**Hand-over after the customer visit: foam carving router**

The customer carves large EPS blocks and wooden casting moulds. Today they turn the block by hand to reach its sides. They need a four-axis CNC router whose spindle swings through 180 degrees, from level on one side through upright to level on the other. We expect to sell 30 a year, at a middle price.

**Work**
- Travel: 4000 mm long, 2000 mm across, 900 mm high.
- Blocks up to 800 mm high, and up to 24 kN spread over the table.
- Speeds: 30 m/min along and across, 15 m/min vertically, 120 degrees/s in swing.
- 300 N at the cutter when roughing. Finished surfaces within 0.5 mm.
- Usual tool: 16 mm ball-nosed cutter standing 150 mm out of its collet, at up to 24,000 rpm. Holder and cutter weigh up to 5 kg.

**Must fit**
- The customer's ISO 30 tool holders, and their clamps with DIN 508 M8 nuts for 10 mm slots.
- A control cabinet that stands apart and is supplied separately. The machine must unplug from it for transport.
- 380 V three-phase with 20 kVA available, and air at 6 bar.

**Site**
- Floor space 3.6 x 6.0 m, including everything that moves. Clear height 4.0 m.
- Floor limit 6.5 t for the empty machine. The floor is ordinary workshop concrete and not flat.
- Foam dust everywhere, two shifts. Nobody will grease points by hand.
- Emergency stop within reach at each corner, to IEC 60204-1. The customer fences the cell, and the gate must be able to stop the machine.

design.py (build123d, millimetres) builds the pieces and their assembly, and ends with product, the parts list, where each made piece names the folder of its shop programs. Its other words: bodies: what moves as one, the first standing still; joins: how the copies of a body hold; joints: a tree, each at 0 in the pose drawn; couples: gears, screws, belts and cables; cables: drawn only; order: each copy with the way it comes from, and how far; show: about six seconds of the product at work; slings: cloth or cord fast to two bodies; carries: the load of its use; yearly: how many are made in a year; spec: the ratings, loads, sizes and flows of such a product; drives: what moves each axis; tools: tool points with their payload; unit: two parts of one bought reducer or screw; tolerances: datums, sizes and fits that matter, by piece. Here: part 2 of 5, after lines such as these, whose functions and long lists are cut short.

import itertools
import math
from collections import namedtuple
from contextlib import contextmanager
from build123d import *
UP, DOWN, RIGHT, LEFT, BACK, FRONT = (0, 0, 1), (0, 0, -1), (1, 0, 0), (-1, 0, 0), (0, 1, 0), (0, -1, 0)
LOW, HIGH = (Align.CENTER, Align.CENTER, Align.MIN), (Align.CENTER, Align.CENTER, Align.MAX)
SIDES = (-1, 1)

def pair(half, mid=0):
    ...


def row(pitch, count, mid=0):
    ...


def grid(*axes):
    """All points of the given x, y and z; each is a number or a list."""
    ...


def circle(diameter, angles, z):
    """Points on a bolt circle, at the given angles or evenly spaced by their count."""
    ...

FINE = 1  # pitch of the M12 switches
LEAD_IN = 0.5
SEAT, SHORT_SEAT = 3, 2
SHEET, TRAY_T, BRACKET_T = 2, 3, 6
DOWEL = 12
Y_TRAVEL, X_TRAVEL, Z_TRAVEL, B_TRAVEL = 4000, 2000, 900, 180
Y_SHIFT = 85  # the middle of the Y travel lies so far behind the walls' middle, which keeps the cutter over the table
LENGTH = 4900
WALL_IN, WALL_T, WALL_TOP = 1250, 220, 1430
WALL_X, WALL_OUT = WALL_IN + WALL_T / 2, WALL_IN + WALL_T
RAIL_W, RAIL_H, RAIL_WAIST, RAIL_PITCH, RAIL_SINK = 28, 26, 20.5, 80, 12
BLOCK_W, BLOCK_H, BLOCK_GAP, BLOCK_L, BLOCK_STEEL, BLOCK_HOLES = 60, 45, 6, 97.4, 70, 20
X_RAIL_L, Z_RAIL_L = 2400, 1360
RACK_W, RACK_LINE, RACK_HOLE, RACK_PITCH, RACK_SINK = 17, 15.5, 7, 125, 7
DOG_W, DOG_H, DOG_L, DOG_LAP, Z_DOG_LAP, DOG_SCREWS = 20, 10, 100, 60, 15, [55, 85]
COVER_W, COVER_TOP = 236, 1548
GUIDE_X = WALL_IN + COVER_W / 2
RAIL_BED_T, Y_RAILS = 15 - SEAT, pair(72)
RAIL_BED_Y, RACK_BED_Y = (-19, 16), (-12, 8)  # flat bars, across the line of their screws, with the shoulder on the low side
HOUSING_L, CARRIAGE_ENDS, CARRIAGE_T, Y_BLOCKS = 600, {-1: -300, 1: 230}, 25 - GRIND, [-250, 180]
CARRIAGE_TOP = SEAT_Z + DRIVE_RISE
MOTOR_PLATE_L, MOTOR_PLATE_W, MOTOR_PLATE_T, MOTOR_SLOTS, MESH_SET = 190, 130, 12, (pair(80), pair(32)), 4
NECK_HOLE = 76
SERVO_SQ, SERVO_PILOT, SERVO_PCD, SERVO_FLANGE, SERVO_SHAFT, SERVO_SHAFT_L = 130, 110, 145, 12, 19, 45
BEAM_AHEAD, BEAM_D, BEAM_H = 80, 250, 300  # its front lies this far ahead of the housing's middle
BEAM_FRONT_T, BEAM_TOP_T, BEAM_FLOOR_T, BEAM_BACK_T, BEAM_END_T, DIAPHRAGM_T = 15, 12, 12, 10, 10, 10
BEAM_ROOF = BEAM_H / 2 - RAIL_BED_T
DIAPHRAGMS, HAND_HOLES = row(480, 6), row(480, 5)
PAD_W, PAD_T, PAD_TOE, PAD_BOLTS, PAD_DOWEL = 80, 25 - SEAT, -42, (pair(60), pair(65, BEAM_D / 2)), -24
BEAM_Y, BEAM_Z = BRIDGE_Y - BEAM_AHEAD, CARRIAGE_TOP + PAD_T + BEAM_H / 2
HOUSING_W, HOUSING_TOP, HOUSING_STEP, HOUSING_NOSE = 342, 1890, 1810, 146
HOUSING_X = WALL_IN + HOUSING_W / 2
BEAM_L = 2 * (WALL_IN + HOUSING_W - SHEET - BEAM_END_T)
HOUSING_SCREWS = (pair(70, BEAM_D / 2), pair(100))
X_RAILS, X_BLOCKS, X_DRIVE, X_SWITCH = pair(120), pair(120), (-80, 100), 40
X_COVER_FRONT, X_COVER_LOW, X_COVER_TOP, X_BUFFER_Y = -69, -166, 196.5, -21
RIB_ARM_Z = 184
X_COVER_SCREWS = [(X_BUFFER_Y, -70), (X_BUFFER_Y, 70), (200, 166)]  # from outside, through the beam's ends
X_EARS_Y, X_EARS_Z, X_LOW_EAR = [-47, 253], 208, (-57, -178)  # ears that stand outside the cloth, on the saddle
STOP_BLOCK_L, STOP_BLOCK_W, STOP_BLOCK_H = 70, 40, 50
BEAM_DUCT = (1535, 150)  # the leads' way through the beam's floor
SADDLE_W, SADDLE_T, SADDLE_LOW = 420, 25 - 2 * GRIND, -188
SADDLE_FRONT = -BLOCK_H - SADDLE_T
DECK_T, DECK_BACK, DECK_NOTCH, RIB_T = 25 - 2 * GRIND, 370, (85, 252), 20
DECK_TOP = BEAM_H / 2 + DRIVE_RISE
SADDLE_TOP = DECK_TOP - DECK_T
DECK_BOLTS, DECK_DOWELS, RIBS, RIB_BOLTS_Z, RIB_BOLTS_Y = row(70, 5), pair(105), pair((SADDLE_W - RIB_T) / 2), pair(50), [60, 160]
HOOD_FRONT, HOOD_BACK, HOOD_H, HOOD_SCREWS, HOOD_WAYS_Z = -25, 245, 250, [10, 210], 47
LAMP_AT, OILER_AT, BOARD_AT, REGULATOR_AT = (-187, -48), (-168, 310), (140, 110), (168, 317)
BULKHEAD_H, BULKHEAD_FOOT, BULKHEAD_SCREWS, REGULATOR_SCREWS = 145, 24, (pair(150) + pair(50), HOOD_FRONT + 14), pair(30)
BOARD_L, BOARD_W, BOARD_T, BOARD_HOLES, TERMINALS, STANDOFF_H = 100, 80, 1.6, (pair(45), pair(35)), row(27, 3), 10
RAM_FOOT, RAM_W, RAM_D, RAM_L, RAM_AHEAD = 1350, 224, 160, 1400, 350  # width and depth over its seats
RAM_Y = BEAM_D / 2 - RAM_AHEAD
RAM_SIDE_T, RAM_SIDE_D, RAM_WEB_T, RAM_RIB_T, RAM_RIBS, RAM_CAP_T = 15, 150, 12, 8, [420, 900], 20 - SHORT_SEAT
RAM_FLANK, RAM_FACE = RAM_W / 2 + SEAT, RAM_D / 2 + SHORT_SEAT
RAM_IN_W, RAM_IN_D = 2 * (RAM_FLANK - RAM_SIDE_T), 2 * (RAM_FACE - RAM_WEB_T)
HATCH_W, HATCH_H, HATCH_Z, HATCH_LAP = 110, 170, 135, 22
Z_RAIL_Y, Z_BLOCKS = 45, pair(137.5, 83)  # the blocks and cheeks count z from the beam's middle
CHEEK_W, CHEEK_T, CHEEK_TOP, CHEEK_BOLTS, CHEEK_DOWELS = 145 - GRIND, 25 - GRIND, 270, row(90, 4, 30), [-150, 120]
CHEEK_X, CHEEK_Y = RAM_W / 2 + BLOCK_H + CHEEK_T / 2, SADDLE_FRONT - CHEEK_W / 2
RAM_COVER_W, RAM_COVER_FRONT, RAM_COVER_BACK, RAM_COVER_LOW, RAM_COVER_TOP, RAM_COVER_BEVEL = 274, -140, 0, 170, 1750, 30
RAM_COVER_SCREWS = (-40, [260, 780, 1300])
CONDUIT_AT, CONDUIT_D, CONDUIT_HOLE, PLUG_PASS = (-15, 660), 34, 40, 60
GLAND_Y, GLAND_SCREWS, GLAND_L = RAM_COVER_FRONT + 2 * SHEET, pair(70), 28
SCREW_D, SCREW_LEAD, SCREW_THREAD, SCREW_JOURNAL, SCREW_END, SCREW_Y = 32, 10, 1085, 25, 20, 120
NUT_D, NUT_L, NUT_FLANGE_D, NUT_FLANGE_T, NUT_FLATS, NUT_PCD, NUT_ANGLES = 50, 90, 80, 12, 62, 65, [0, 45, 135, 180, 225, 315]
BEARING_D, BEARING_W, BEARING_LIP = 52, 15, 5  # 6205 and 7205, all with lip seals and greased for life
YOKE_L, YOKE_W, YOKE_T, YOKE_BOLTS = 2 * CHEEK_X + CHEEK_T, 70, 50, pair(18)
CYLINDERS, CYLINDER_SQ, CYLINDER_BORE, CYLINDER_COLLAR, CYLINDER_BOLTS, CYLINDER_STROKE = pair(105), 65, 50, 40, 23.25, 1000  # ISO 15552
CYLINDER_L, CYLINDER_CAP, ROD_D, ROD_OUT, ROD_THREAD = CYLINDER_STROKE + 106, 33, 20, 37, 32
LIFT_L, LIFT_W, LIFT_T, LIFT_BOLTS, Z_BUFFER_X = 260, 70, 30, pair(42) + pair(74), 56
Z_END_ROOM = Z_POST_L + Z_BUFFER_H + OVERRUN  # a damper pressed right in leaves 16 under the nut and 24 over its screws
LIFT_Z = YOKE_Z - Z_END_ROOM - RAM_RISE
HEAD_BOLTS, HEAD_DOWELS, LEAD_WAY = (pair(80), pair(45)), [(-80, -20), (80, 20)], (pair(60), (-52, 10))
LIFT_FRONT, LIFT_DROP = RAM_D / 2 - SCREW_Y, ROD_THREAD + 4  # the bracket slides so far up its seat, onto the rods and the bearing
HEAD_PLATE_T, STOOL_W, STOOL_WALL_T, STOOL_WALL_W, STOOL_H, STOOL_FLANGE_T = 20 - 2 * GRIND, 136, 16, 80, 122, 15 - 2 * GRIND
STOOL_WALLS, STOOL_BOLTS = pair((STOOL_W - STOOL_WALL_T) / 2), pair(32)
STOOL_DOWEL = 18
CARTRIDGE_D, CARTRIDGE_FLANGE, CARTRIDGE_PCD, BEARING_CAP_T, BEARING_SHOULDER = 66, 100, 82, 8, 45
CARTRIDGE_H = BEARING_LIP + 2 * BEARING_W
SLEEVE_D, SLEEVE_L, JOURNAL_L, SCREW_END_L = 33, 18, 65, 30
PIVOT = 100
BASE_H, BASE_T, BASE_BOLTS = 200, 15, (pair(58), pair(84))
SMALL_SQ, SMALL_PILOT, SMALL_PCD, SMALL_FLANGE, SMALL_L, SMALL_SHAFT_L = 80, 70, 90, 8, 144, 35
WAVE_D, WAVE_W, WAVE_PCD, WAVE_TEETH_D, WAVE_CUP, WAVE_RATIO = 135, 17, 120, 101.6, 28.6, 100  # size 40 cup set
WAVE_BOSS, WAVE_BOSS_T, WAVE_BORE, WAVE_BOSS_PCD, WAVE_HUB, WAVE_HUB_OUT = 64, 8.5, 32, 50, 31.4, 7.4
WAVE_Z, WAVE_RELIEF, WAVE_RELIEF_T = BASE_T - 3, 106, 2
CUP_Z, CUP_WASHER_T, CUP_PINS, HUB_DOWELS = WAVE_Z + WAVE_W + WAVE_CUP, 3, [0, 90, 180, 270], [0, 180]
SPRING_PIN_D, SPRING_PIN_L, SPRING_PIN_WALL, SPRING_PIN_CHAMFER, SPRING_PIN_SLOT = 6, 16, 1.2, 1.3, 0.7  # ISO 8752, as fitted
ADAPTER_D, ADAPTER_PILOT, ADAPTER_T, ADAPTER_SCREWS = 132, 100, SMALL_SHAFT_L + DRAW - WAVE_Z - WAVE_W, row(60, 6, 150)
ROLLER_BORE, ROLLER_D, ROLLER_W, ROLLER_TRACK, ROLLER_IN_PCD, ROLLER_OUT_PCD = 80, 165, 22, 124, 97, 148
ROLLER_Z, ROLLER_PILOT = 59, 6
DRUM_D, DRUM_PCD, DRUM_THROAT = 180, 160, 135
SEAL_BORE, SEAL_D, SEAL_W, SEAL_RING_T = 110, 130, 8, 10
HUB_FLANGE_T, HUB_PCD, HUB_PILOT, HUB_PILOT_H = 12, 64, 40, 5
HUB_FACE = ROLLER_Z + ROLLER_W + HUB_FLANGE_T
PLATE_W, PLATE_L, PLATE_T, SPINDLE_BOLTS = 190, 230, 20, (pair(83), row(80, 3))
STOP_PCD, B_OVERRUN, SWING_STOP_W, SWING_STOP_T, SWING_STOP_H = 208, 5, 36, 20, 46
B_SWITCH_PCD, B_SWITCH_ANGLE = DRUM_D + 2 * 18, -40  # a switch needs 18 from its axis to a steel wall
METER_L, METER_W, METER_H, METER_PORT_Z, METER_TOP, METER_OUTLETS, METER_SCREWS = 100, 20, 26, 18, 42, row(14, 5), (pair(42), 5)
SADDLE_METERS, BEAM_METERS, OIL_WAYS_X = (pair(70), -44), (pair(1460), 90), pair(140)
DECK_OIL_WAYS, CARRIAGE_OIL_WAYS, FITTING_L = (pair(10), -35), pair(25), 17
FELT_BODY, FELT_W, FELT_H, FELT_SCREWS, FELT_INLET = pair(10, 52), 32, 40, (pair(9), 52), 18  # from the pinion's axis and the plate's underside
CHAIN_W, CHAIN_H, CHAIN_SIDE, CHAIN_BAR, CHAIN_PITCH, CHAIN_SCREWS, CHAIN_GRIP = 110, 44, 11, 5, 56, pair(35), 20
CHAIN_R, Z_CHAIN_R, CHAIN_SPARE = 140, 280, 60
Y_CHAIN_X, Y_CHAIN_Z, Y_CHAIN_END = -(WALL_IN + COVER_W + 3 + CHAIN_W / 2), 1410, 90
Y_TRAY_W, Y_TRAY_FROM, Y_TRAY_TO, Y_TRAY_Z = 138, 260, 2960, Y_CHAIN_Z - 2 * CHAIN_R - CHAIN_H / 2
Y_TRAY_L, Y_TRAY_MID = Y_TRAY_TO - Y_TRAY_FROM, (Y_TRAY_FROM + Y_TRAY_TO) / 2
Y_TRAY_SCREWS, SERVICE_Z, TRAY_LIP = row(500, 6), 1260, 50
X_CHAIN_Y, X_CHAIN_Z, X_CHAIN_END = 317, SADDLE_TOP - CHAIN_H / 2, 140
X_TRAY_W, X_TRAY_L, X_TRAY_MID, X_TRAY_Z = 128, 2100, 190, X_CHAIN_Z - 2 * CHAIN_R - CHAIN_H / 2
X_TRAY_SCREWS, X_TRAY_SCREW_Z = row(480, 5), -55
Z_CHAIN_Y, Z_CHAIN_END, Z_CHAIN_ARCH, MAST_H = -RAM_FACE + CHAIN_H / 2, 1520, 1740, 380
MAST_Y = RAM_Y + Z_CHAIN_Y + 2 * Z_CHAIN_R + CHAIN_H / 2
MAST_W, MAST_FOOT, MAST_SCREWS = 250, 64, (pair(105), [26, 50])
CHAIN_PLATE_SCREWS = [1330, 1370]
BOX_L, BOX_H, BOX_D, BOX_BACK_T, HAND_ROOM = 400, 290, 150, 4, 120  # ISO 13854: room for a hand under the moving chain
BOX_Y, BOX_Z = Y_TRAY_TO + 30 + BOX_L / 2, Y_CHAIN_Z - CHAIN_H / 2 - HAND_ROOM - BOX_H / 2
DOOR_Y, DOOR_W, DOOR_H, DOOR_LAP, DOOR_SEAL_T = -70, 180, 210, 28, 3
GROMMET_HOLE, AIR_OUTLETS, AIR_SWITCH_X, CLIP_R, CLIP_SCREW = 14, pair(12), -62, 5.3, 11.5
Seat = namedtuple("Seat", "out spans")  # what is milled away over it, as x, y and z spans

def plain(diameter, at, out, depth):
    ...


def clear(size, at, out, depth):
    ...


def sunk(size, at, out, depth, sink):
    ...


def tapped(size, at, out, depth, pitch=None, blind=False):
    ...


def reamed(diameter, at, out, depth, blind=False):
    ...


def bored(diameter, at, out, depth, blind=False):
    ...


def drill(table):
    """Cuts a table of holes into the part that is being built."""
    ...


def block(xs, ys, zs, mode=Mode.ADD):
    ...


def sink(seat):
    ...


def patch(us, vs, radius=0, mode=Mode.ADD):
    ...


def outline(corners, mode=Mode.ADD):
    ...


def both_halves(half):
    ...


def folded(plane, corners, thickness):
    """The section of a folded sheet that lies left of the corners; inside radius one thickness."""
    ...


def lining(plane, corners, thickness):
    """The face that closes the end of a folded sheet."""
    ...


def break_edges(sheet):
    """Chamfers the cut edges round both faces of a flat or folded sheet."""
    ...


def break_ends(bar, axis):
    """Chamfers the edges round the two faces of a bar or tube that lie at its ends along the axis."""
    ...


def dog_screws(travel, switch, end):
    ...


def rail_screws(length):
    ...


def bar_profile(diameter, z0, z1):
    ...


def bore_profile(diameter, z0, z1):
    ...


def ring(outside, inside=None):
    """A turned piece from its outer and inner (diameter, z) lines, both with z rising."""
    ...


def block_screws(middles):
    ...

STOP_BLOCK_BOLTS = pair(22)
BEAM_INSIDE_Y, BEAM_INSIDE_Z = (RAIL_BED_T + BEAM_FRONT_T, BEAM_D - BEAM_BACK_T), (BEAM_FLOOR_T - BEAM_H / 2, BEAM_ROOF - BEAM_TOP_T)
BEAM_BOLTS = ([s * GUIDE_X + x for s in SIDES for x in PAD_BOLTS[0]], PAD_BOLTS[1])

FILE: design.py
BEAM_TOP_HOLES = {f"dog {s}": tapped(5, grid(dog_screws(X_TRAVEL, X_SWITCH, s), X_DRIVE[1], 0), UP, BEAM_TOP_T) for s in SIDES}
BEAM_FLOOR_HOLES = {"bolt": clear(16, grid(*BEAM_BOLTS, BEAM_FLOOR_T), UP, BEAM_FLOOR_T)}
BEAM_BACK_HOLES = {
    "earth": tapped(6, [(-GUIDE_X, 0, 40)], BACK, BEAM_BACK_T),
    "meter": tapped(5, grid([m + x for m in BEAM_METERS[0] for x in METER_SCREWS[0]], 0, BEAM_METERS[1] - METER_SCREWS[1]), BACK, BEAM_BACK_T),
    "tray": tapped(6, grid([X_TRAY_MID + x for x in X_TRAY_SCREWS], 0, X_TRAY_SCREW_Z), BACK, BEAM_BACK_T)}


def make_beam_top():
    with BuildPart() as plate:
        with BuildSketch():
            patch(pair(BEAM_L / 2), BEAM_INSIDE_Y)
            with Locations(*grid(*BEAM_BOLTS)):  # the key reaches the foot bolts through these
                Circle(16, mode=Mode.SUBTRACT)
        extrude(amount=-BEAM_TOP_T)
        drill(BEAM_TOP_HOLES)
    return plate.part


def make_beam_floor():
    with BuildPart() as plate:
        with BuildSketch():
            patch(pair(BEAM_L / 2), BEAM_INSIDE_Y)
            with Locations(*grid(pair(BEAM_DUCT[0]), BEAM_DUCT[1])):
                SlotOverall(90, 50, rotation=90, mode=Mode.SUBTRACT)
        extrude(amount=BEAM_FLOOR_T)
        drill(BEAM_FLOOR_HOLES)
    return plate.part


def make_beam_back():
    with BuildPart() as plate:
        with BuildSketch(Plane.XZ):
            patch(pair(BEAM_L / 2), (-BEAM_H / 2, BEAM_ROOF))
            with Locations(*grid(HAND_HOLES, 40)):
                SlotOverall(220, 110, mode=Mode.SUBTRACT)
        extrude(amount=BEAM_BACK_T)
        break_edges(plate)
        drill(BEAM_BACK_HOLES)
    return plate.part


def make_diaphragm():
    with BuildPart() as plate:
        with BuildSketch(Plane.YZ) as face:
            patch(BEAM_INSIDE_Y, BEAM_INSIDE_Z)
            chamfer(face.vertices(), 12)  # clears the long seams
            with Locations((sum(BEAM_INSIDE_Y) / 2, 0)):
                Circle(65, mode=Mode.SUBTRACT)
        extrude(amount=DIAPHRAGM_T / 2, both=True)
    return plate.part


BEAM_END_HOLES = {
    "bellows": clear(5, [(BEAM_END_T / 2, y, z) for y, z in X_COVER_SCREWS], RIGHT, BEAM_END_T),
    "housing": tapped(5, grid(BEAM_END_T / 2, *HOUSING_SCREWS), RIGHT, BEAM_END_T)}


def make_beam_end():
    with BuildPart() as plate:
        with BuildSketch(Plane.YZ):
            patch((X_COVER_FRONT, BEAM_D + 10), (X_COVER_LOW, X_COVER_TOP), 5)
        extrude(amount=BEAM_END_T / 2, both=True)
        drill(BEAM_END_HOLES)
    return plate.part


BEAM_PAD_HOLES = {
    "bolt": clear(16, grid(0, PAD_BOLTS[1], -PAD_T), DOWN, PAD_T),
    "dowel": reamed(DOWEL, [(0, PAD_DOWEL, 0)], UP, PAD_T)}


def make_beam_pad():
    with BuildPart() as pad:  # its toe stands out before the beam, where a reamer reaches the dowel
        block(pair(PAD_W / 2), (PAD_TOE, BEAM_D - 10), (-PAD_T, 0))
        drill(BEAM_PAD_HOLES)
    return pad.part


STOP_BLOCK_HOLES = {
    "bolt": sunk(8, grid(0, -STOP_BLOCK_H, STOP_BLOCK_BOLTS), FRONT, STOP_BLOCK_H, 13),
    "buffer": tapped(8, [(STOP_BLOCK_W / 2, X_BUFFER_Y - RAIL_BED_T, 0)], RIGHT, STOP_BLOCK_W)}


def make_stop_block():
    with BuildPart() as stop:
        block(pair(STOP_BLOCK_W / 2), (-STOP_BLOCK_H, 0), pair(STOP_BLOCK_L / 2))
        drill(STOP_BLOCK_HOLES)
    return stop.part


SWITCH_DOG_HOLES = {"screw": sunk(5, grid(DOG_SCREWS, 0, DOG_H), UP, DOG_H, 5.5)}


def make_switch_dog():
    with BuildPart() as dog:  # lies low between the seats, so that the pinion passes over it
        block((0, DOG_L), pair(DOG_W / 2), (0, DOG_H))
        drill(SWITCH_DOG_HOLES)
    return dog.part


# The end housing counts y from its middle and z from the carriage's top.
HOUSING_END, HOUSING_KNEE = HOUSING_L / 2 + SHEET, HOUSING_NOSE - HOUSING_L / 2
HOUSING_H, NOSE_H = HOUSING_TOP - CARRIAGE_TOP, HOUSING_STEP - CARRIAGE_TOP
HOUSING_FOLD = [(HOUSING_END, -CARRIAGE_T), (HOUSING_END, HOUSING_H), (HOUSING_KNEE, HOUSING_H), (HOUSING_KNEE, NOSE_H), (-HOUSING_END, NOSE_H), (-HOUSING_END, -CARRIAGE_T)]


def on_housing_cheek(points):
    return clear(5, [(SHEET / 2, y - BEAM_AHEAD, z + BEAM_Z - CARRIAGE_TOP) for y, z in points], RIGHT, SHEET)


HOUSING_CHEEK_HOLES = {"screw": on_housing_cheek(grid(*HOUSING_SCREWS)), "bellows": on_housing_cheek(X_COVER_SCREWS)}


def make_right_housing():
    with BuildPart() as housing:
        extrude(folded(Plane.YZ, HOUSING_FOLD, SHEET), amount=HOUSING_W / 2, both=True)
        block(pair(COVER_W / 2 + 3, GUIDE_X - HOUSING_X), pair(HOUSING_END), (-CARRIAGE_T, COVER_TOP + 3 - CARRIAGE_TOP), Mode.SUBTRACT)  # it lifts off over the bellows
        break_edges(housing)
    return housing.part


def make_left_housing():
    with BuildPart() as housing:
        mirror(make_right_housing(), about=Plane.YZ)
    return housing.part


def make_housing_cheek():
    with BuildPart() as cheek:
        extrude(lining(Plane.YZ, HOUSING_FOLD, SHEET), amount=SHEET / 2, both=True)
        break_edges(cheek)
        drill(HOUSING_CHEEK_HOLES)
    return cheek.part


def make_nose_cheek():
    with BuildPart() as cheek:
        with BuildSketch(Plane.YZ) as face:
            patch((-HOUSING_L / 2, HOUSING_KNEE - SHEET), (0, NOSE_H - SHEET))
            fillet(face.vertices().group_by(Axis.Y)[-1].sort_by(Axis.X)[0], SHEET)
        extrude(amount=SHEET / 2, both=True)
        break_edges(cheek)
    return cheek.part


# ---------------------------------------------------------------- saddle
# Plate, deck, ribs and cheeks are each ground loose, then bolted up square; deck and left cheek are reamed together with the plate for their dowels.
SADDLE_PLATE_HOLES = {
    "block": sunk(8, grid(block_screws(X_BLOCKS), -SADDLE_T, block_screws(X_RAILS)), FRONT, SADDLE_T, 8),
    "cheek": tapped(10, grid(pair(CHEEK_X), -SADDLE_T, CHEEK_BOLTS), FRONT, SADDLE_T),
    "cheek dowel": reamed(8, grid(-CHEEK_X, -SADDLE_T, CHEEK_DOWELS), FRONT, SADDLE_T),
    "rib": clear(8, grid(RIBS, -SADDLE_T, RIB_BOLTS_Z), FRONT, SADDLE_T),
    "deck": tapped(10, grid(DECK_BOLTS, -SADDLE_T / 2, SADDLE_TOP), UP, 20, blind=True),
    "deck dowel": reamed(8, grid(DECK_DOWELS, -SADDLE_T / 2, SADDLE_TOP), UP, 16, blind=True),
    **{f"ear {s}": tapped(5, [(s * SADDLE_W / 2, X_LOW_EAR[0] + BLOCK_H, X_LOW_EAR[1])], (s, 0, 0), 12, blind=True) for s in SIDES}}


def make_saddle_plate():
    with BuildPart() as plate:
        block(pair(SADDLE_W / 2), (-SADDLE_T, 0), (SADDLE_LOW, SADDLE_TOP))
        drill(SADDLE_PLATE_HOLES)
    return plate.part


OILER_SCREWS = pair(48)
DECK_HOLES = {
    "motor": tapped(8, grid([X_DRIVE[0] + x for x in MOTOR_SLOTS[1]], [X_DRIVE[1] + y for y in MOTOR_SLOTS[0]], 0), UP, DECK_T),
    "plate": sunk(10, grid(DECK_BOLTS, SADDLE_FRONT + SADDLE_T / 2, 0), UP, DECK_T, 10.5),
    "dowel": reamed(8, grid(DECK_DOWELS, SADDLE_FRONT + SADDLE_T / 2, -DECK_T), DOWN, DECK_T),
    "rib": sunk(6, grid(RIBS, RIB_BOLTS_Y, 0), UP, DECK_T, 8),
    "felt": sunk(5, grid(X_DRIVE[0] + FELT_SCREWS[1], [X_DRIVE[1] + y for y in FELT_SCREWS[0]], 0), UP, DECK_T, 8),
    "oil": plain(12, grid(*DECK_OIL_WAYS, 0), UP, DECK_T),
    "meter": tapped(5, grid([m + x for m in SADDLE_METERS[0] for x in METER_SCREWS[0]], SADDLE_METERS[1] + METER_SCREWS[1], 0), UP, 12, blind=True),
    "switch": tapped(12, [(X_SWITCH, X_DRIVE[1], 0)], UP, DECK_T, FINE),
    "lamp": tapped(8, [(*LAMP_AT, 0)], UP, DECK_T),
    "board": tapped(3, grid([BOARD_AT[0] + x for x in BOARD_HOLES[0]], [BOARD_AT[1] + y for y in BOARD_HOLES[1]], 0), UP, 8, blind=True),
    "oiler": tapped(6, grid(OILER_AT[0], [OILER_AT[1] + y for y in OILER_SCREWS], 0), UP, DECK_T),
    "regulator": tapped(5, grid([REGULATOR_AT[0] + x for x in REGULATOR_SCREWS], REGULATOR_AT[1], 0), UP, 12, blind=True),
    "bulkhead": tapped(5, grid(*BULKHEAD_SCREWS, 0), UP, 12, blind=True),
    "earth": tapped(6, [(-45, HOOD_BACK - 25, 0)], UP, DECK_T),
    "mast": tapped(6, grid(MAST_SCREWS[0], [MAST_Y + y for y in MAST_SCREWS[1]], 0), UP, DECK_T),
    "chain": clear(6, grid(X_CHAIN_END + CHAIN_GRIP, [X_CHAIN_Y + y for y in CHAIN_SCREWS], 0), UP, DECK_T),
    **{f"ear {s}": tapped(5, grid(s * SADDLE_W / 2, X_EARS_Y, X_EARS_Z - DECK_TOP), (s, 0, 0), 12, blind=True) for s in SIDES},
    **{f"hood {s}": tapped(5, grid(s * SADDLE_W / 2, HOOD_SCREWS, -DECK_T / 2), (s, 0, 0), 12, blind=True) for s in SIDES}}


def make_deck():
    with BuildPart() as deck:
        with BuildSketch():
            patch(pair(SADDLE_W / 2), (SADDLE_FRONT, DECK_BACK))
            patch(pair(DECK_NOTCH[0]), (DECK_NOTCH[1], 2 * DECK_BACK), 15, Mode.SUBTRACT)  # the loom rises here
            with Locations(X_DRIVE):
                Circle(NECK_HOLE / 2, mode=Mode.SUBTRACT)
        extrude(amount=-DECK_T)
        break_edges(deck)
        drill(DECK_HOLES)
    return deck.part


def round_the_beam(front, top, gap=0):
    """An outline that hugs the beam's front and top, clear of rails and rack; gap lets the buffer through."""
    face, rail, tongue, rack = 3, -RAIL_H - 3, X_RAILS[1] + RAIL_BED_Y[0] - 4, BEAM_H / 2 + RACK_W + 5
    notch = [(face, -gap), (X_BUFFER_Y - gap, -gap), (X_BUFFER_Y - gap, gap), (face, gap)] if gap else []
    return [(front, X_COVER_LOW), (rail, X_COVER_LOW), (rail, -tongue), (face, -tongue), *notch, (face, tongue), (rail, tongue), (rail, rack), (BEAM_D, rack), (BEAM_D, top), (front, top)]


SADDLE_RIB_HOLES = {
    "plate": tapped(8, grid(0, -BLOCK_H, RIB_BOLTS_Z), FRONT, 19, blind=True),
    "deck": tapped(6, grid(0, RIB_BOLTS_Y, SADDLE_TOP), UP, 12, blind=True),
    "guard": tapped(5, [(0, BEAM_D, RIB_ARM_Z)], BACK, 12, blind=True)}
PINION_GUARD_HOLES = {"screw": clear(5, grid(RIBS, SHEET, RIB_ARM_Z), BACK, SHEET)}


def make_saddle_rib():
    with BuildPart() as rib:
        with BuildSketch(Plane.YZ):
            outline(round_the_beam(-BLOCK_H, SADDLE_TOP))
        extrude(amount=RIB_T / 2, both=True)
        drill(SADDLE_RIB_HOLES)
    return rib.part


def make_pinion_guard():
    with BuildPart() as guard:  # closes the gap between the deck and the beam's back
        with BuildSketch(Plane.XZ):
            patch(pair(SADDLE_W / 2), (BEAM_ROOF + SHEET, SADDLE_TOP - 1), SHEET)
        extrude(amount=-SHEET)
        break_edges(guard)
        drill(PINION_GUARD_HOLES)
    return guard.part


Z_HOME = (RAM_Y + SCREW_Y - 20 - CHEEK_Y, CHEEK_TOP - Z_END_ROOM - Z_DOG_LAP)


def cheek_holes(side):
    """The left cheek is dowelled to the saddle; the right one floats on its screws until it is drawn up to the Z blocks."""
    face, out = side * CHEEK_T / 2, (side, 0, 0)
    table = {
        "block": sunk(8, grid(face, block_screws([RAM_Y + Z_RAIL_Y - CHEEK_Y]), block_screws(Z_BLOCKS)), out, CHEEK_T, 8.5),
        "saddle": sunk(10, grid(0, -CHEEK_W / 2, CHEEK_BOLTS), FRONT, CHEEK_W / 2, 11),
        "saddle, rear half": clear(10, grid(0, CHEEK_W / 2, CHEEK_BOLTS), BACK, CHEEK_W / 2),
        "yoke": tapped(10, grid(0, [RAM_Y + SCREW_Y - CHEEK_Y + y for y in YOKE_BOLTS], CHEEK_TOP), UP, 20, blind=True)}
    if side > 0:
        table["switch"] = tapped(12, [(face, *Z_HOME)], out, CHEEK_T, FINE)
    else:
        table["dowel"] = reamed(8, grid(0, CHEEK_W / 2, CHEEK_DOWELS), BACK, 13, blind=True)
    return table


LEFT_CHEEK_HOLES, RIGHT_CHEEK_HOLES = cheek_holes(-1), cheek_holes(1)


def saddle_cheek(holes):
    with BuildPart() as cheek:
        block(pair(CHEEK_T / 2), pair(CHEEK_W / 2), (SADDLE_LOW, CHEEK_TOP))
        drill(holes)
    return cheek.part


def make_left_cheek():
    return saddle_cheek(LEFT_CHEEK_HOLES)


def make_right_cheek():
    return saddle_cheek(RIGHT_CHEEK_HOLES)


YOKE_HOLES = {
    "nut": bored(NUT_D, [(0, 0, YOKE_T)], UP, YOKE_T),
    "collar": bored(CYLINDER_COLLAR, grid(CYLINDERS, 0, YOKE_T), UP, YOKE_T),
    "flange": tapped(8, circle(NUT_PCD, NUT_ANGLES, YOKE_T), UP, 16, blind=True),
    "post": sunk(8, [(Z_BUFFER_X, 0, 0)], DOWN, YOKE_T, 13),
    "cheek": sunk(10, grid(pair(CHEEK_X), YOKE_BOLTS, YOKE_T), UP, YOKE_T, 16),
    "cylinder": sunk(8, grid([x + b for x in CYLINDERS for b in pair(CYLINDER_BOLTS)], pair(CYLINDER_BOLTS), 0), DOWN, YOKE_T, 13)}


def make_yoke():
    with BuildPart() as yoke:
        Box(YOKE_L, YOKE_W, YOKE_T, align=LOW)
        break_ends(yoke, Axis.Z)
        drill(YOKE_HOLES)
    return yoke.part


AIR_WAYS_Z = CHEEK_TOP + YOKE_T + CYLINDER_CAP / 2 - DECK_TOP
HOOD_WAYS = grid(CYLINDERS, HOOD_FRONT, AIR_WAYS_Z) + grid(OIL_WAYS_X, HOOD_FRONT, METER_PORT_Z) + grid(pair(LAMP_AT[0]), HOOD_FRONT, HOOD_WAYS_Z)
HOOD_FOLD = [(HOOD_BACK, HOOD_H), (HOOD_FRONT, HOOD_H), (HOOD_FRONT, BULKHEAD_H + 1)]
BULKHEAD_HOLES = {
    "deck": clear(5, grid(*BULKHEAD_SCREWS, SHEET), UP, SHEET),
    "way": plain(GROMMET_HOLE, HOOD_WAYS, FRONT, SHEET)}  # for air, oil, lamp and switch
HOOD_CHEEK_HOLES = {"screw": clear(5, grid(SHEET / 2, HOOD_SCREWS, -DECK_T / 2), RIGHT, SHEET)}


def make_hood():
    with BuildPart() as hood:
        extrude(folded(Plane.YZ, HOOD_FOLD, SHEET), amount=SADDLE_W / 2 + SHEET, both=True)
        break_edges(hood)
    return hood.part


def make_bulkhead():
    with BuildPart() as bulkhead:  # stays on the deck with its tubes and leads when the hood is lifted
        extrude(folded(Plane.YZ, [(HOOD_FRONT, BULKHEAD_H), (HOOD_FRONT, 0), (HOOD_FRONT + BULKHEAD_FOOT, 0)], SHEET), amount=SADDLE_W / 2 - 1, both=True)
        break_edges(bulkhead)
        drill(BULKHEAD_HOLES)
    return bulkhead.part


def make_hood_back():
    with BuildPart() as back:
        with BuildSketch(Plane.XZ):  # with the lead entry and the motor's vents
            patch(pair(SADDLE_W / 2 + SHEET), (0, HOOD_H - SHEET))
            patch(pair(60), (-20, 150), 12, Mode.SUBTRACT)
            with Locations(*grid(pair(135), row(20, 6, 160))):
                SlotOverall(90, 8, mode=Mode.SUBTRACT)
        extrude(amount=SHEET)
        break_edges(back)
    return back.part


def make_hood_cheek():
    with BuildPart() as cheek:
        with BuildSketch(Plane.YZ):
            patch((HOOD_FRONT + SHEET, HOOD_BACK - SHEET), (3 - DECK_T, HOOD_H - SHEET), SHEET)
        extrude(amount=SHEET / 2, both=True)
        drill(HOOD_CHEEK_HOLES)
    return cheek.part


SENSOR_BOARD_HOLES = {"screw": clear(3, grid(*BOARD_HOLES, BOARD_T), UP, BOARD_T)}


def make_sensor_board():
    with BuildPart() as board:
        Box(BOARD_L, BOARD_W, BOARD_T, align=LOW)
        drill(SENSOR_BOARD_HOLES)
    return board.part


# ---------------------------------------------------------------- ram
def ram_side_seat(side):
    return Seat((side, 0, 0), ((side * RAM_W / 2, side * RAM_FLANK), (Z_RAIL_Y - RAIL_W / 2, Z_RAIL_Y + RAIL_W / 2 + 2), (0, RAM_L)))


def ram_side_holes(side):
    return {
        "rail": tapped(8, grid(side * RAM_W / 2, Z_RAIL_Y, [z + Z_RAIL_L / 2 for z in rail_screws(Z_RAIL_L)]), (side, 0, 0), RAM_SIDE_T - SEAT),
        "cover": tapped(6, grid(side * RAM_FLANK, *RAM_COVER_SCREWS), (side, 0, 0), RAM_SIDE_T)}


LEFT_RAM_SIDE_SEAT, RIGHT_RAM_SIDE_SEAT = map(ram_side_seat, SIDES)
LEFT_RAM_SIDE_HOLES, RIGHT_RAM_SIDE_HOLES = map(ram_side_holes, SIDES)


def make_right_ram_side():
    with BuildPart() as plate:
        block((RAM_IN_W / 2, RAM_FLANK), pair(RAM_SIDE_D / 2), (0, RAM_L))
        break_edges(plate)
        sink(RIGHT_RAM_SIDE_SEAT)
        drill(RIGHT_RAM_SIDE_HOLES)
    return plate.part


def make_left_ram_side():
    with BuildPart() as plate:
        mirror(make_right_ram_side(), about=Plane.YZ)
    return plate.part


# The ram's front and back count y from their seats, which are cut in one setting with those of the rails.
B_SWITCH_AT = circle(B_SWITCH_PCD, [B_SWITCH_ANGLE], 0)[0][:2]
BASE_DOWELS = [(-84, -70), (84, 82)]
RAM_FRONT_SEAT = Seat(FRONT, (pair(RAM_IN_W / 2), (-SHORT_SEAT, 0), (0, PIVOT + BASE_H / 2 + 2)))
RAM_BACK_SEAT = Seat(BACK, (pair(RAM_IN_W / 2), (0, SHORT_SEAT), (LIFT_Z - RAM_FOOT - LIFT_T - LIFT_DROP, LIFT_Z - RAM_FOOT)))
RAM_FRONT_HOLES = {
    "base": tapped(10, grid(BASE_BOLTS[0], 0, [PIVOT + z for z in BASE_BOLTS[1]]), FRONT, RAM_WEB_T - SHORT_SEAT),
    "dowel": reamed(8, [(x, 0, PIVOT + z) for x, z in BASE_DOWELS], FRONT, RAM_WEB_T - SHORT_SEAT),
    "chain": tapped(6, grid(CHAIN_SCREWS, -SHORT_SEAT, CHAIN_PLATE_SCREWS), FRONT, RAM_WEB_T),
    "gland": tapped(6, grid([CONDUIT_AT[0] + x for x in GLAND_SCREWS], -SHORT_SEAT, CONDUIT_AT[1]), FRONT, RAM_WEB_T),
    "switch": plain(14, [(B_SWITCH_AT[0], 0, PIVOT + B_SWITCH_AT[1])], FRONT, RAM_WEB_T - SHORT_SEAT)}

HATCH_SCREWS = (pair((HATCH_W + HATCH_LAP) / 2), [45, HATCH_Z])  # below the saddle, where a driver reaches them
RAM_BACK_HOLES = {
    "lift": tapped(10, grid(LIFT_BOLTS, 0, LIFT_Z - LIFT_T / 2 - RAM_FOOT), BACK, RAM_WEB_T - SHORT_SEAT),
    "hatch": tapped(5, grid(HATCH_SCREWS[0], SHORT_SEAT, HATCH_SCREWS[1]), BACK, RAM_WEB_T)}
RAM_HATCH_HOLES = {"screw": clear(5, grid(HATCH_SCREWS[0], SHEET, HATCH_SCREWS[1]), BACK, SHEET)}


def make_ram_front():
    with BuildPart() as plate:
        with BuildSketch(Plane.XZ.offset(SHORT_SEAT)):
            patch(pair(RAM_IN_W / 2), (0, RAM_L))
            with Locations((0, PIVOT)):  # passes the swing motor with its adapter and plugs
                Circle(ADAPTER_D / 2 + 4, mode=Mode.SUBTRACT)
            with Locations(CONDUIT_AT):
                Circle(25, mode=Mode.SUBTRACT)
        extrude(amount=-RAM_WEB_T)
        sink(RAM_FRONT_SEAT)
        drill(RAM_FRONT_HOLES)
    return plate.part


def make_ram_back():
    with BuildPart() as plate:
        with BuildSketch(Plane.XZ.offset(-SHORT_SEAT)):
            patch(pair(RAM_IN_W / 2), (0, RAM_L))
            patch(pair(HATCH_W / 2), pair(HATCH_H / 2, HATCH_Z), 25, Mode.SUBTRACT)  # hand hole for the swing motor's plugs
        extrude(amount=RAM_WEB_T)
        sink(RAM_BACK_SEAT)
        drill(RAM_BACK_HOLES)
    return plate.part


def make_ram_hatch():
    with BuildPart() as hatch:
        with BuildSketch(Plane.XZ):
            patch(pair(HATCH_W / 2 + HATCH_LAP), pair(HATCH_H / 2 + HATCH_LAP, HATCH_Z), 10)
        extrude(amount=-SHEET)
        drill(RAM_HATCH_HOLES)
    return hatch.part


def make_ram_rib():
    with BuildPart() as rib:
        with BuildSketch() as face:
            Rectangle(RAM_IN_W, RAM_IN_D)
            chamfer(face.vertices(), 10)
            SlotOverall(150, 100, mode=Mode.SUBTRACT)
        extrude(amount=RAM_RIB_T)
    return rib.part


def make_ram_sole():
    with BuildPart() as sole:
        Box(RAM_IN_W, RAM_IN_D, RAM_RIB_T, align=LOW)
    return sole.part


RAM_CAP_HOLES = {
    "bolt": tapped(10, grid(*HEAD_BOLTS, 0), UP, RAM_CAP_T),
    "dowel": reamed(8, [(x, y, 0) for x, y in HEAD_DOWELS], UP, RAM_CAP_T)}


def make_ram_cap():
    with BuildPart() as cap:  # its top is cut square to the rails after welding
        with BuildSketch():
            Rectangle(RAM_IN_W, RAM_IN_D)
            patch(*LEAD_WAY, 12, Mode.SUBTRACT)
        extrude(amount=-RAM_CAP_T)
        drill(RAM_CAP_HOLES)
    return cap.part


def stool_dowels(z):
    return [(x, s * STOOL_DOWEL, z) for s, x in zip(SIDES, STOOL_WALLS)]


HEAD_PLATE_HOLES = {
    "seat": bored(CARTRIDGE_D, [(0, 0, HEAD_PLATE_T)], UP, HEAD_PLATE_T),
    "bolt": tapped(8, circle(CARTRIDGE_PCD, 4, HEAD_PLATE_T), UP, HEAD_PLATE_T),
    "earth": tapped(6, [(90, -SCREW_Y, HEAD_PLATE_T)], UP, HEAD_PLATE_T),
    "stool": clear(6, grid(STOOL_WALLS, STOOL_BOLTS, 0), DOWN, HEAD_PLATE_T),
    "stool dowel": reamed(6, stool_dowels(HEAD_PLATE_T), UP, HEAD_PLATE_T),
    "ram": clear(10, grid(HEAD_BOLTS[0], [y - SCREW_Y for y in HEAD_BOLTS[1]], HEAD_PLATE_T), UP, HEAD_PLATE_T),
    "ram dowel": reamed(8, [(x, y - SCREW_Y, HEAD_PLATE_T) for x, y in HEAD_DOWELS], UP, HEAD_PLATE_T)}


def make_head_plate():
    with BuildPart() as plate:
        with BuildSketch():
            patch(pair(RAM_W / 2), pair(RAM_D / 2, -SCREW_Y))
            Rectangle(STOOL_W, STOOL_W)
            patch(LEAD_WAY[0], [y - SCREW_Y for y in LEAD_WAY[1]], 12, Mode.SUBTRACT)  # the leads go down the ram
        extrude(amount=HEAD_PLATE_T)
        drill(HEAD_PLATE_HOLES)
    return plate.part


STOOL_WALL_HOLES = {
    "foot": tapped(6, grid(0, STOOL_BOLTS, 0), DOWN, 15, blind=True),
    "top": tapped(6, grid(0, STOOL_BOLTS, STOOL_H), UP, 15, blind=True),
    "foot dowel": reamed(6, [(0, STOOL_DOWEL, 0)], DOWN, 10, blind=True),
    "top dowel": reamed(6, [(0, STOOL_DOWEL, STOOL_H)], UP, 10, blind=True)}


def make_stool_wall():
    with BuildPart() as wall:
        Box(STOOL_WALL_T, STOOL_WALL_W, STOOL_H, align=LOW)
        drill(STOOL_WALL_HOLES)
    return wall.part


STOOL_FLANGE_HOLES = {
    "pilot": bored(SERVO_PILOT, [(0, 0, STOOL_FLANGE_T)], UP, STOOL_FLANGE_T),
    "wall": sunk(6, grid(STOOL_WALLS, STOOL_BOLTS, STOOL_FLANGE_T), UP, STOOL_FLANGE_T, 6.5),
    "dowel": reamed(6, stool_dowels(STOOL_FLANGE_T), UP, STOOL_FLANGE_T),
    "motor": tapped(8, circle(SERVO_PCD, 4, STOOL_FLANGE_T), UP, STOOL_FLANGE_T)}


def make_stool_flange():
    with BuildPart() as flange:
        with BuildSketch():
            RectangleRounded(STOOL_W, STOOL_W, 8)
        extrude(amount=STOOL_FLANGE_T)
        drill(STOOL_FLANGE_HOLES)
    return flange.part


LIFT_BRACKET_HOLES = {
    "bearing": bored(BEARING_D, [(0, 0, 0)], UP, LIFT_T),
    "post": clear(8, [(-Z_BUFFER_X, 0, -LIFT_T)], DOWN, LIFT_T),
    "rod": sunk(16, grid(CYLINDERS, 0, -LIFT_T), DOWN, LIFT_T, 15),
    "bolt": sunk(10, grid(LIFT_BOLTS, LIFT_FRONT + LIFT_W, -LIFT_T / 2), BACK, LIFT_W, 11)}


def make_lift_bracket():
    with BuildPart() as bracket:
        block(pair(LIFT_L / 2), (LIFT_FRONT, LIFT_FRONT + LIFT_W), (-LIFT_T, 0))
        drill(LIFT_BRACKET_HOLES)
    return bracket.part


SLIP = 0.03  # clearance of a pilot, taken off the shaft
CAP_NIP = 0.08  # the housing is faced to its measured bearing pair, so that the cap nips the outer rings by so much and then seats
CARTRIDGE_TOP = CARTRIDGE_H - CAP_NIP
BEARING_HOUSING_OUTSIDE = [*bar_profile(CARTRIDGE_D - SLIP, 0, HEAD_PLATE_T)[:2], (CARTRIDGE_D - SLIP, HEAD_PLATE_T), *bar_profile(CARTRIDGE_FLANGE, HEAD_PLATE_T, CARTRIDGE_TOP)]
BEARING_HOUSING_INSIDE = [(BEARING_SHOULDER, 0), (BEARING_SHOULDER, BEARING_LIP), (BEARING_D, BEARING_LIP), *bore_profile(BEARING_D, 0, CARTRIDGE_TOP)[2:]]
BEARING_HOUSING_HOLES = {"bolt": clear(8, circle(CARTRIDGE_PCD, 4, CARTRIDGE_TOP), UP, CARTRIDGE_TOP - HEAD_PLATE_T)}


def make_bearing_housing():
    with BuildPart() as housing:
        ring(BEARING_HOUSING_OUTSIDE, BEARING_HOUSING_INSIDE)
        drill(BEARING_HOUSING_HOLES)
    return housing.part


BEARING_CAP_OUTSIDE, BEARING_CAP_INSIDE = bar_profile(CARTRIDGE_FLANGE, 0, BEARING_CAP_T), bore_profile(BEARING_SHOULDER, 0, BEARING_CAP_T)
BEARING_CAP_HOLES = {"bolt": clear(8, circle(CARTRIDGE_PCD, 4, BEARING_CAP_T), UP, BEARING_CAP_T)}


def make_bearing_cap():
    with BuildPart() as cap:
        ring(BEARING_CAP_OUTSIDE, BEARING_CAP_INSIDE)
        drill(BEARING_CAP_HOLES)
    return cap.part


BEARING_SLEEVE_OUTSIDE, BEARING_SLEEVE_INSIDE = bar_profile(SLEEVE_D, 0, SLEEVE_L), bore_profile(SCREW_JOURNAL + 0.1, 0, SLEEVE_L)


def make_bearing_sleeve():
    with BuildPart() as sleeve:
        ring(BEARING_SLEEVE_OUTSIDE, BEARING_SLEEVE_INSIDE)
    return sleeve.part


GLAND_RISE = -RAM_FACE - GLAND_Y
GLAND_BRACKET_HOLES = {
    "gland": plain(CONDUIT_HOLE + 0.5, [(0, -GLAND_RISE, 0)], FRONT, TRAY_T),
    "ram": clear(6, grid(GLAND_SCREWS, -TRAY_T, 0), FRONT, TRAY_T)}


def make_gland_bracket():
    with BuildPart() as bracket:  # holds the conduit on the ram, so that the cover comes off without it
        extrude(folded(Plane.XY, both_halves([(-82, -TRAY_T), (-55, -TRAY_T), (-55, -GLAND_RISE)]), TRAY_T), amount=32, both=True)
        drill(GLAND_BRACKET_HOLES)
    return bracket.part


RAM_COVER_FOLD = both_halves([(-RAM_COVER_W / 2, RAM_COVER_BACK), (-RAM_COVER_W / 2, RAM_COVER_FRONT + RAM_COVER_BEVEL), (RAM_COVER_BEVEL - RAM_COVER_W / 2, RAM_COVER_FRONT)])
RAM_COVER_HOLES = {
    "conduit": plain(PLUG_PASS, [(CONDUIT_AT[0], RAM_COVER_FRONT, CONDUIT_AT[1])], FRONT, SHEET),  # passes the spindle's plug
    **{s: clear(6, grid(s * RAM_COVER_W / 2, *RAM_COVER_SCREWS), (s, 0, 0), SHEET) for s in SIDES}}


def make_ram_cover():
    with BuildPart() as cover:
        extrude(folded(Plane.XY.offset(RAM_COVER_LOW), RAM_COVER_FOLD, SHEET), amount=RAM_COVER_TOP - RAM_COVER_LOW)
        with BuildSketch(Plane.XZ.offset(-RAM_COVER_FRONT)):  # an arch over the swing housing
            with Locations((0, PIVOT)):
                Circle(DRUM_D / 2 + 3)
        extrude(amount=-SHEET, mode=Mode.SUBTRACT)
        break_edges(cover)
        drill(RAM_COVER_HOLES)
    return cover.part


def make_cover_lid():
    with BuildPart() as lid:
        extrude(lining(Plane.XY, RAM_COVER_FOLD, SHEET), amount=-SHEET)
        with BuildSketch():
            patch(pair(CHAIN_W / 2 + 8), (Z_CHAIN_Y - CHAIN_H, RAM_COVER_BACK + 20), 8)
        extrude(amount=-SHEET, mode=Mode.SUBTRACT)
    return lid.part


# ---------------------------------------------------------------- swing head
# Three like stops: the one on the spindle plate meets those on the base face to face.
SWING_LUG = Pos(0, -STOP_PCD / 2, 0)
SWING_STOPS = [Rot(0, 0, s * (B_TRAVEL / 2 + B_OVERRUN)) * SWING_LUG * Pos(s * SWING_STOP_W, 0, 0) for s in SIDES]
SWING_STOP_HOLES = {"screw": tapped(8, grid(pair(SWING_STOP_W / 4), 0, 0), DOWN, 17, blind=True)}


def make_swing_stop():
    with BuildPart() as stop:
        Box(SWING_STOP_W, SWING_STOP_T, SWING_STOP_H, align=LOW)
        drill(SWING_STOP_HOLES)
    return stop.part


def swing_stop_screws(places, z):
    return [tuple((place * Pos(x, y, z)).position) for place in places for x, y, _ in SWING_STOP_HOLES["screw"].at]


ADAPTER_SPIGOT = WAVE_Z - WAVE_RELIEF_T
MOTOR_ADAPTER_OUTSIDE = [*bar_profile(ADAPTER_D, -ADAPTER_T, 0), (ADAPTER_PILOT - 2 * SLIP, 0), *bar_profile(ADAPTER_PILOT - 2 * SLIP, 0, ADAPTER_SPIGOT)[2:]]
MOTOR_ADAPTER_INSIDE = bore_profile(SMALL_PILOT, -ADAPTER_T, ADAPTER_SPIGOT)
MOTOR_ADAPTER_HOLES = {
    "motor": tapped(6, circle(SMALL_PCD, 4, -ADAPTER_T), DOWN, 9.5, blind=True),
    "base": clear(5, circle(WAVE_PCD, ADAPTER_SCREWS, -ADAPTER_T), DOWN, ADAPTER_T)}


def make_motor_adapter():
    with BuildPart() as adapter:  # its spigot is wider than the wave generator, which so goes in last, on the motor
        ring(MOTOR_ADAPTER_OUTSIDE, MOTOR_ADAPTER_INSIDE)
        drill(MOTOR_ADAPTER_HOLES)
    return adapter.part


CUP_WASHER_HOLES = {"screw": clear(6, circle(WAVE_BOSS_PCD, 8, -CUP_WASHER_T), DOWN, CUP_WASHER_T)}


def make_cup_washer():
    with BuildPart() as washer:  # spreads the screws' load over the flexspline's boss
        with BuildSketch():
            Circle(WAVE_BOSS / 2)
            Circle(WAVE_BORE / 2, mode=Mode.SUBTRACT)
        extrude(amount=-CUP_WASHER_T)
        drill(CUP_WASHER_HOLES)
    return washer.part


SWING_BASE_HOLES = {
    "spline": bored(WAVE_D, [(0, 0, BASE_T)], UP, BASE_T - WAVE_Z, blind=True),
    "relief": bored(WAVE_RELIEF, [(0, 0, WAVE_Z)], UP, WAVE_RELIEF_T, blind=True),
    "pilot": bored(ADAPTER_PILOT, [(0, 0, ADAPTER_SPIGOT)], UP, ADAPTER_SPIGOT),
    "ring": tapped(6, circle(WAVE_PCD, 12, WAVE_Z), UP, WAVE_Z),
    "bolt": clear(10, grid(*BASE_BOLTS, BASE_T), UP, BASE_T),
    "dowel": reamed(8, [(x, y, BASE_T) for x, y in BASE_DOWELS], UP, BASE_T),
    "stop": sunk(8, swing_stop_screws(SWING_STOPS, 0), DOWN, BASE_T, 8.5),
    "switch": tapped(12, [(*B_SWITCH_AT, BASE_T)], UP, BASE_T, FINE),
    "adapter": tapped(5, circle(WAVE_PCD, ADAPTER_SCREWS, 0), DOWN, WAVE_Z),
    "drum": sunk(6, circle(DRUM_PCD, 8, 0), DOWN, BASE_T, 7)}


def make_swing_base():
    with BuildPart() as base:
        with BuildSketch():
            RectangleRounded(RAM_W, BASE_H, 8)
        extrude(amount=BASE_T)
        drill(SWING_BASE_HOLES)
    return base.part


# Its throat centres on the circular spline, and its mouth centres the roller bearing.
DRUM_SEAT = ROLLER_Z - BASE_T
DRUM_H = DRUM_SEAT + ROLLER_PILOT
SWING_HOUSING_OUTSIDE = bar_profile(DRUM_D, 0, DRUM_H)
SWING_HOUSING_INSIDE = [*bore_profile(DRUM_THROAT, 0, DRUM_H)[:2], (DRUM_THROAT, DRUM_SEAT), (ROLLER_D, DRUM_SEAT), *bore_profile(ROLLER_D, 0, DRUM_H)[2:]]
SWING_HOUSING_HOLES = {
    "bearing": tapped(5, circle(ROLLER_OUT_PCD, 10, DRUM_SEAT), UP, 12, blind=True),
    "base": tapped(6, circle(DRUM_PCD, 8, 0), DOWN, 15, blind=True)}


def make_swing_housing():
    with BuildPart() as housing:
        ring(SWING_HOUSING_OUTSIDE, SWING_HOUSING_INSIDE)
        drill(SWING_HOUSING_HOLES)
    return housing.part


# The hub counts z from the face that carries the flexspline.
HUB_L, HUB_SPIGOT = HUB_FACE - CUP_Z, 4
HUB_NECK = HUB_L - HUB_FLANGE_T
SWING_HUB_OUTSIDE = [
    *bar_profile(WAVE_BORE - SLIP, -HUB_SPIGOT, 0)[:2], (WAVE_BORE - SLIP, 0), *bar_profile(ROLLER_BORE - SLIP, 0, HUB_NECK)[:2], (ROLLER_BORE - SLIP, HUB_NECK),
    *bar_profile(SEAL_BORE, HUB_NECK, HUB_L), (HUB_PILOT - SLIP, HUB_L), *bar_profile(HUB_PILOT - SLIP, HUB_L, HUB_L + HUB_PILOT_H)[2:]]
SWING_HUB_HOLES = {
    "bearing": sunk(5, circle(ROLLER_IN_PCD, 10, HUB_L), UP, HUB_FLANGE_T, 6),
    "plate": tapped(8, circle(HUB_PCD, 6, HUB_L), UP, 11, blind=True),
    "plate dowel": reamed(8, circle(HUB_PCD, HUB_DOWELS, HUB_L), UP, 14, blind=True),
    "cup pin": reamed(SPRING_PIN_D, circle(WAVE_BOSS_PCD, CUP_PINS, 0), DOWN, 10, blind=True),
    "cup": tapped(6, circle(WAVE_BOSS_PCD, 8, 0), DOWN, 10, blind=True)}


def make_swing_hub():
    with BuildPart() as hub:
        ring(SWING_HUB_OUTSIDE)
        drill(SWING_HUB_HOLES)
    return hub.part


SEAL_FLOOR, SEAL_FLANGE, SEAL_BOSS = SEAL_RING_T - SEAL_W, 4.5, 138
SEAL_RING_OUTSIDE = [*bar_profile(ROLLER_D, 0, SEAL_FLANGE), (SEAL_BOSS, SEAL_FLANGE), *bar_profile(SEAL_BOSS, 0, SEAL_RING_T)[2:]]
SEAL_RING_INSIDE = [(SEAL_D - 3, 0), (SEAL_D - 3, SEAL_FLOOR), (SEAL_D, SEAL_FLOOR), *bore_profile(SEAL_D, 0, SEAL_RING_T)[2:]]
SEAL_RING_HOLES = {"screw": clear(5, circle(ROLLER_OUT_PCD, 10, SEAL_FLANGE), UP, SEAL_FLANGE)}


def make_seal_ring():
    with BuildPart() as holder:
        ring(SEAL_RING_OUTSIDE, SEAL_RING_INSIDE)
        drill(SEAL_RING_HOLES)
    return holder.part


SPINDLE_DOWELS = [(SPINDLE_BOLTS[0][0], -40), (SPINDLE_BOLTS[0][1], 40)]
# The spindle's two dowels go into a hole and a slot that points at it, so that any spare spindle fits
SPINDLE_SLOT, SPINDLE_SLOT_RUN = reamed(8, [(*SPINDLE_DOWELS[1], PLATE_T)], UP, 13, blind=True), 4
SPINDLE_SLOT_ANGLE = math.degrees(math.atan2(SPINDLE_DOWELS[1][1], SPINDLE_DOWELS[1][0]))
SPINDLE_PLATE_HOLES = {
    "pilot": bored(HUB_PILOT, [(0, 0, PLATE_T)], UP, PLATE_T),
    "hub": sunk(8, circle(HUB_PCD, 6, PLATE_T), UP, PLATE_T, 9),
    "hub dowel": reamed(8, circle(HUB_PCD, HUB_DOWELS, 0), DOWN, PLATE_T),
    "spindle": tapped(8, grid(*SPINDLE_BOLTS, PLATE_T), UP, PLATE_T),
    "dowel": reamed(8, [(*SPINDLE_DOWELS[0], PLATE_T)], UP, PLATE_T),
    "stop": sunk(8, swing_stop_screws([SWING_LUG], PLATE_T), UP, PLATE_T, 9)}


def make_spindle_plate():
    with BuildPart() as plate:
        with BuildSketch():
            RectangleRounded(PLATE_W, PLATE_L, 10)
        extrude(amount=PLATE_T)
        with BuildSketch(Plane(SPINDLE_SLOT.at[0], x_dir=RIGHT, z_dir=UP)):
            SlotCenterToCenter(SPINDLE_SLOT_RUN, SPINDLE_SLOT.size, rotation=SPINDLE_SLOT_ANGLE)
        extrude(amount=-SPINDLE_SLOT.depth, mode=Mode.SUBTRACT)
        chamfer(plate.faces().sort_by(Axis.Z)[-1].inner_wires()[0].edges(), LEAD_IN)
        drill(SPINDLE_PLATE_HOLES)
    return plate.part


# ---------------------------------------------------------------- trays and brackets
Y_TRAY_BACK, X_TRAY_BACK = SERVICE_Z - Y_TRAY_Z, X_TRAY_SCREW_Z - X_TRAY_Z
Y_CHAIN_FIXED, X_CHAIN_FIXED = LENGTH / 2 + Y_SHIFT + Y_CHAIN_END, X_CHAIN_END
Y_TRAY_HOLES = {
    "wall": clear(6, grid(-TRAY_T, Y_TRAY_SCREWS, Y_TRAY_BACK), LEFT, TRAY_T),
    "chain": clear(6, grid([Y_CHAIN_X + WALL_OUT + x for x in CHAIN_SCREWS], Y_CHAIN_FIXED - CHAIN_GRIP - Y_TRAY_MID, -TRAY_T), DOWN, TRAY_T)}
X_TRAY_HOLES = {
    "beam": clear(6, grid(X_TRAY_SCREWS, TRAY_T, X_TRAY_BACK), BACK, TRAY_T),
    "chain": clear(6, grid(X_CHAIN_FIXED + CHAIN_GRIP - X_TRAY_MID, [X_CHAIN_Y - BEAM_D + y for y in CHAIN_SCREWS], -TRAY_T), DOWN, TRAY_T)}


def make_y_tray():
    with BuildPart() as tray:
        extrude(folded(Plane.XZ, [(-Y_TRAY_W, TRAY_LIP), (-Y_TRAY_W, -TRAY_T), (0, -TRAY_T), (0, Y_TRAY_BACK + 12)], TRAY_T), amount=Y_TRAY_L / 2, both=True)
        break_edges(tray)
        drill(Y_TRAY_HOLES)
    return tray.part


def make_x_tray():
    with BuildPart() as tray:
        extrude(folded(Plane.YZ, [(0, X_TRAY_BACK + 12), (0, -TRAY_T), (X_TRAY_W, -TRAY_T), (X_TRAY_W, TRAY_LIP)], TRAY_T), amount=X_TRAY_L / 2, both=True)
        break_edges(tray)
        drill(X_TRAY_HOLES)
    return tray.part


CHAIN_ARM_H, CHAIN_ARM_X = CARRIAGE_TOP - CARRIAGE_T / 2 - Y_CHAIN_Z - CHAIN_H / 2, Y_CHAIN_X + WALL_IN + COVER_W
CHAIN_ARM_HOLES = {
    "carriage": clear(6, grid(-BRACKET_T, pair(25), CHAIN_ARM_H), LEFT, BRACKET_T),
    "chain": clear(6, grid([CHAIN_ARM_X + x for x in CHAIN_SCREWS], 0, BRACKET_T), UP, BRACKET_T)}


def make_chain_arm():
    with BuildPart() as arm:
        extrude(folded(Plane.XZ, [(CHAIN_ARM_X - CHAIN_W / 2, 0), (0, 0), (0, CHAIN_ARM_H + 11)], BRACKET_T), amount=38, both=True)
        drill(CHAIN_ARM_HOLES)
    return arm.part


CHAIN_MAST_HOLES = {
    "deck": clear(6, grid(*MAST_SCREWS, BRACKET_T), UP, BRACKET_T),
    "chain": clear(6, grid(CHAIN_SCREWS, BRACKET_T, MAST_H + CHAIN_GRIP), BACK, BRACKET_T)}


def make_chain_mast():
    with BuildPart() as mast:
        extrude(folded(Plane.YZ, [(0, MAST_H + 120), (0, 0), (MAST_FOOT, 0)], BRACKET_T), amount=MAST_W / 2, both=True)
        with BuildSketch(Plane.XZ):  # the loom passes between its legs
            patch(pair(DECK_NOTCH[0]), (-40, MAST_H - 20), 25)
        extrude(amount=-MAST_FOOT, mode=Mode.SUBTRACT)
        break_edges(mast)
        drill(CHAIN_MAST_HOLES)
    return mast.part


def make_mast_gusset():
    heel, top = 3 * BRACKET_T, MAST_H + 100
    with BuildPart() as gusset:
        with BuildSketch(Plane.YZ):
            outline([(heel, BRACKET_T), (MAST_FOOT, BRACKET_T), (heel, top), (BRACKET_T, top), (BRACKET_T, heel)])
        extrude(amount=BRACKET_T / 2, both=True)
        break_edges(gusset)
    return gusset.part


CHAIN_PLATE_HOLES = {
    "ram": clear(6, grid(CHAIN_SCREWS, -BRACKET_T, [z - Z_CHAIN_END for z in CHAIN_PLATE_SCREWS]), FRONT, BRACKET_T),
    "chain": clear(6, grid(CHAIN_SCREWS, -BRACKET_T, CHAIN_GRIP), FRONT, BRACKET_T)}


def make_chain_plate():
    with BuildPart() as plate:
        with BuildSketch(Plane.XZ):
            patch(pair(CHAIN_W / 2), (CHAIN_PLATE_SCREWS[0] - Z_CHAIN_END - 15, 2 * CHAIN_GRIP), 6)
        extrude(amount=BRACKET_T)
        drill(CHAIN_PLATE_HOLES)
    return plate.part


# The connector box counts from its middle on the wall's face. It is welded shut all round, and is wired through its door.
BOX_FOLD = [(-BOX_BACK_T, BOX_L / 2), (-BOX_D, BOX_L / 2), (-BOX_D, -BOX_L / 2), (-BOX_BACK_T, -BOX_L / 2)]
ENTRY_X, ENTRY_Z = Y_CHAIN_X + WALL_OUT, Y_CHAIN_Z - 2 * CHAIN_R - BOX_Z
DOOR_SCREWS, CLINCH_HOLE = (pair(DOOR_W / 2 + 19, DOOR_Y), row(DOOR_H / 2, 3)), 6.4
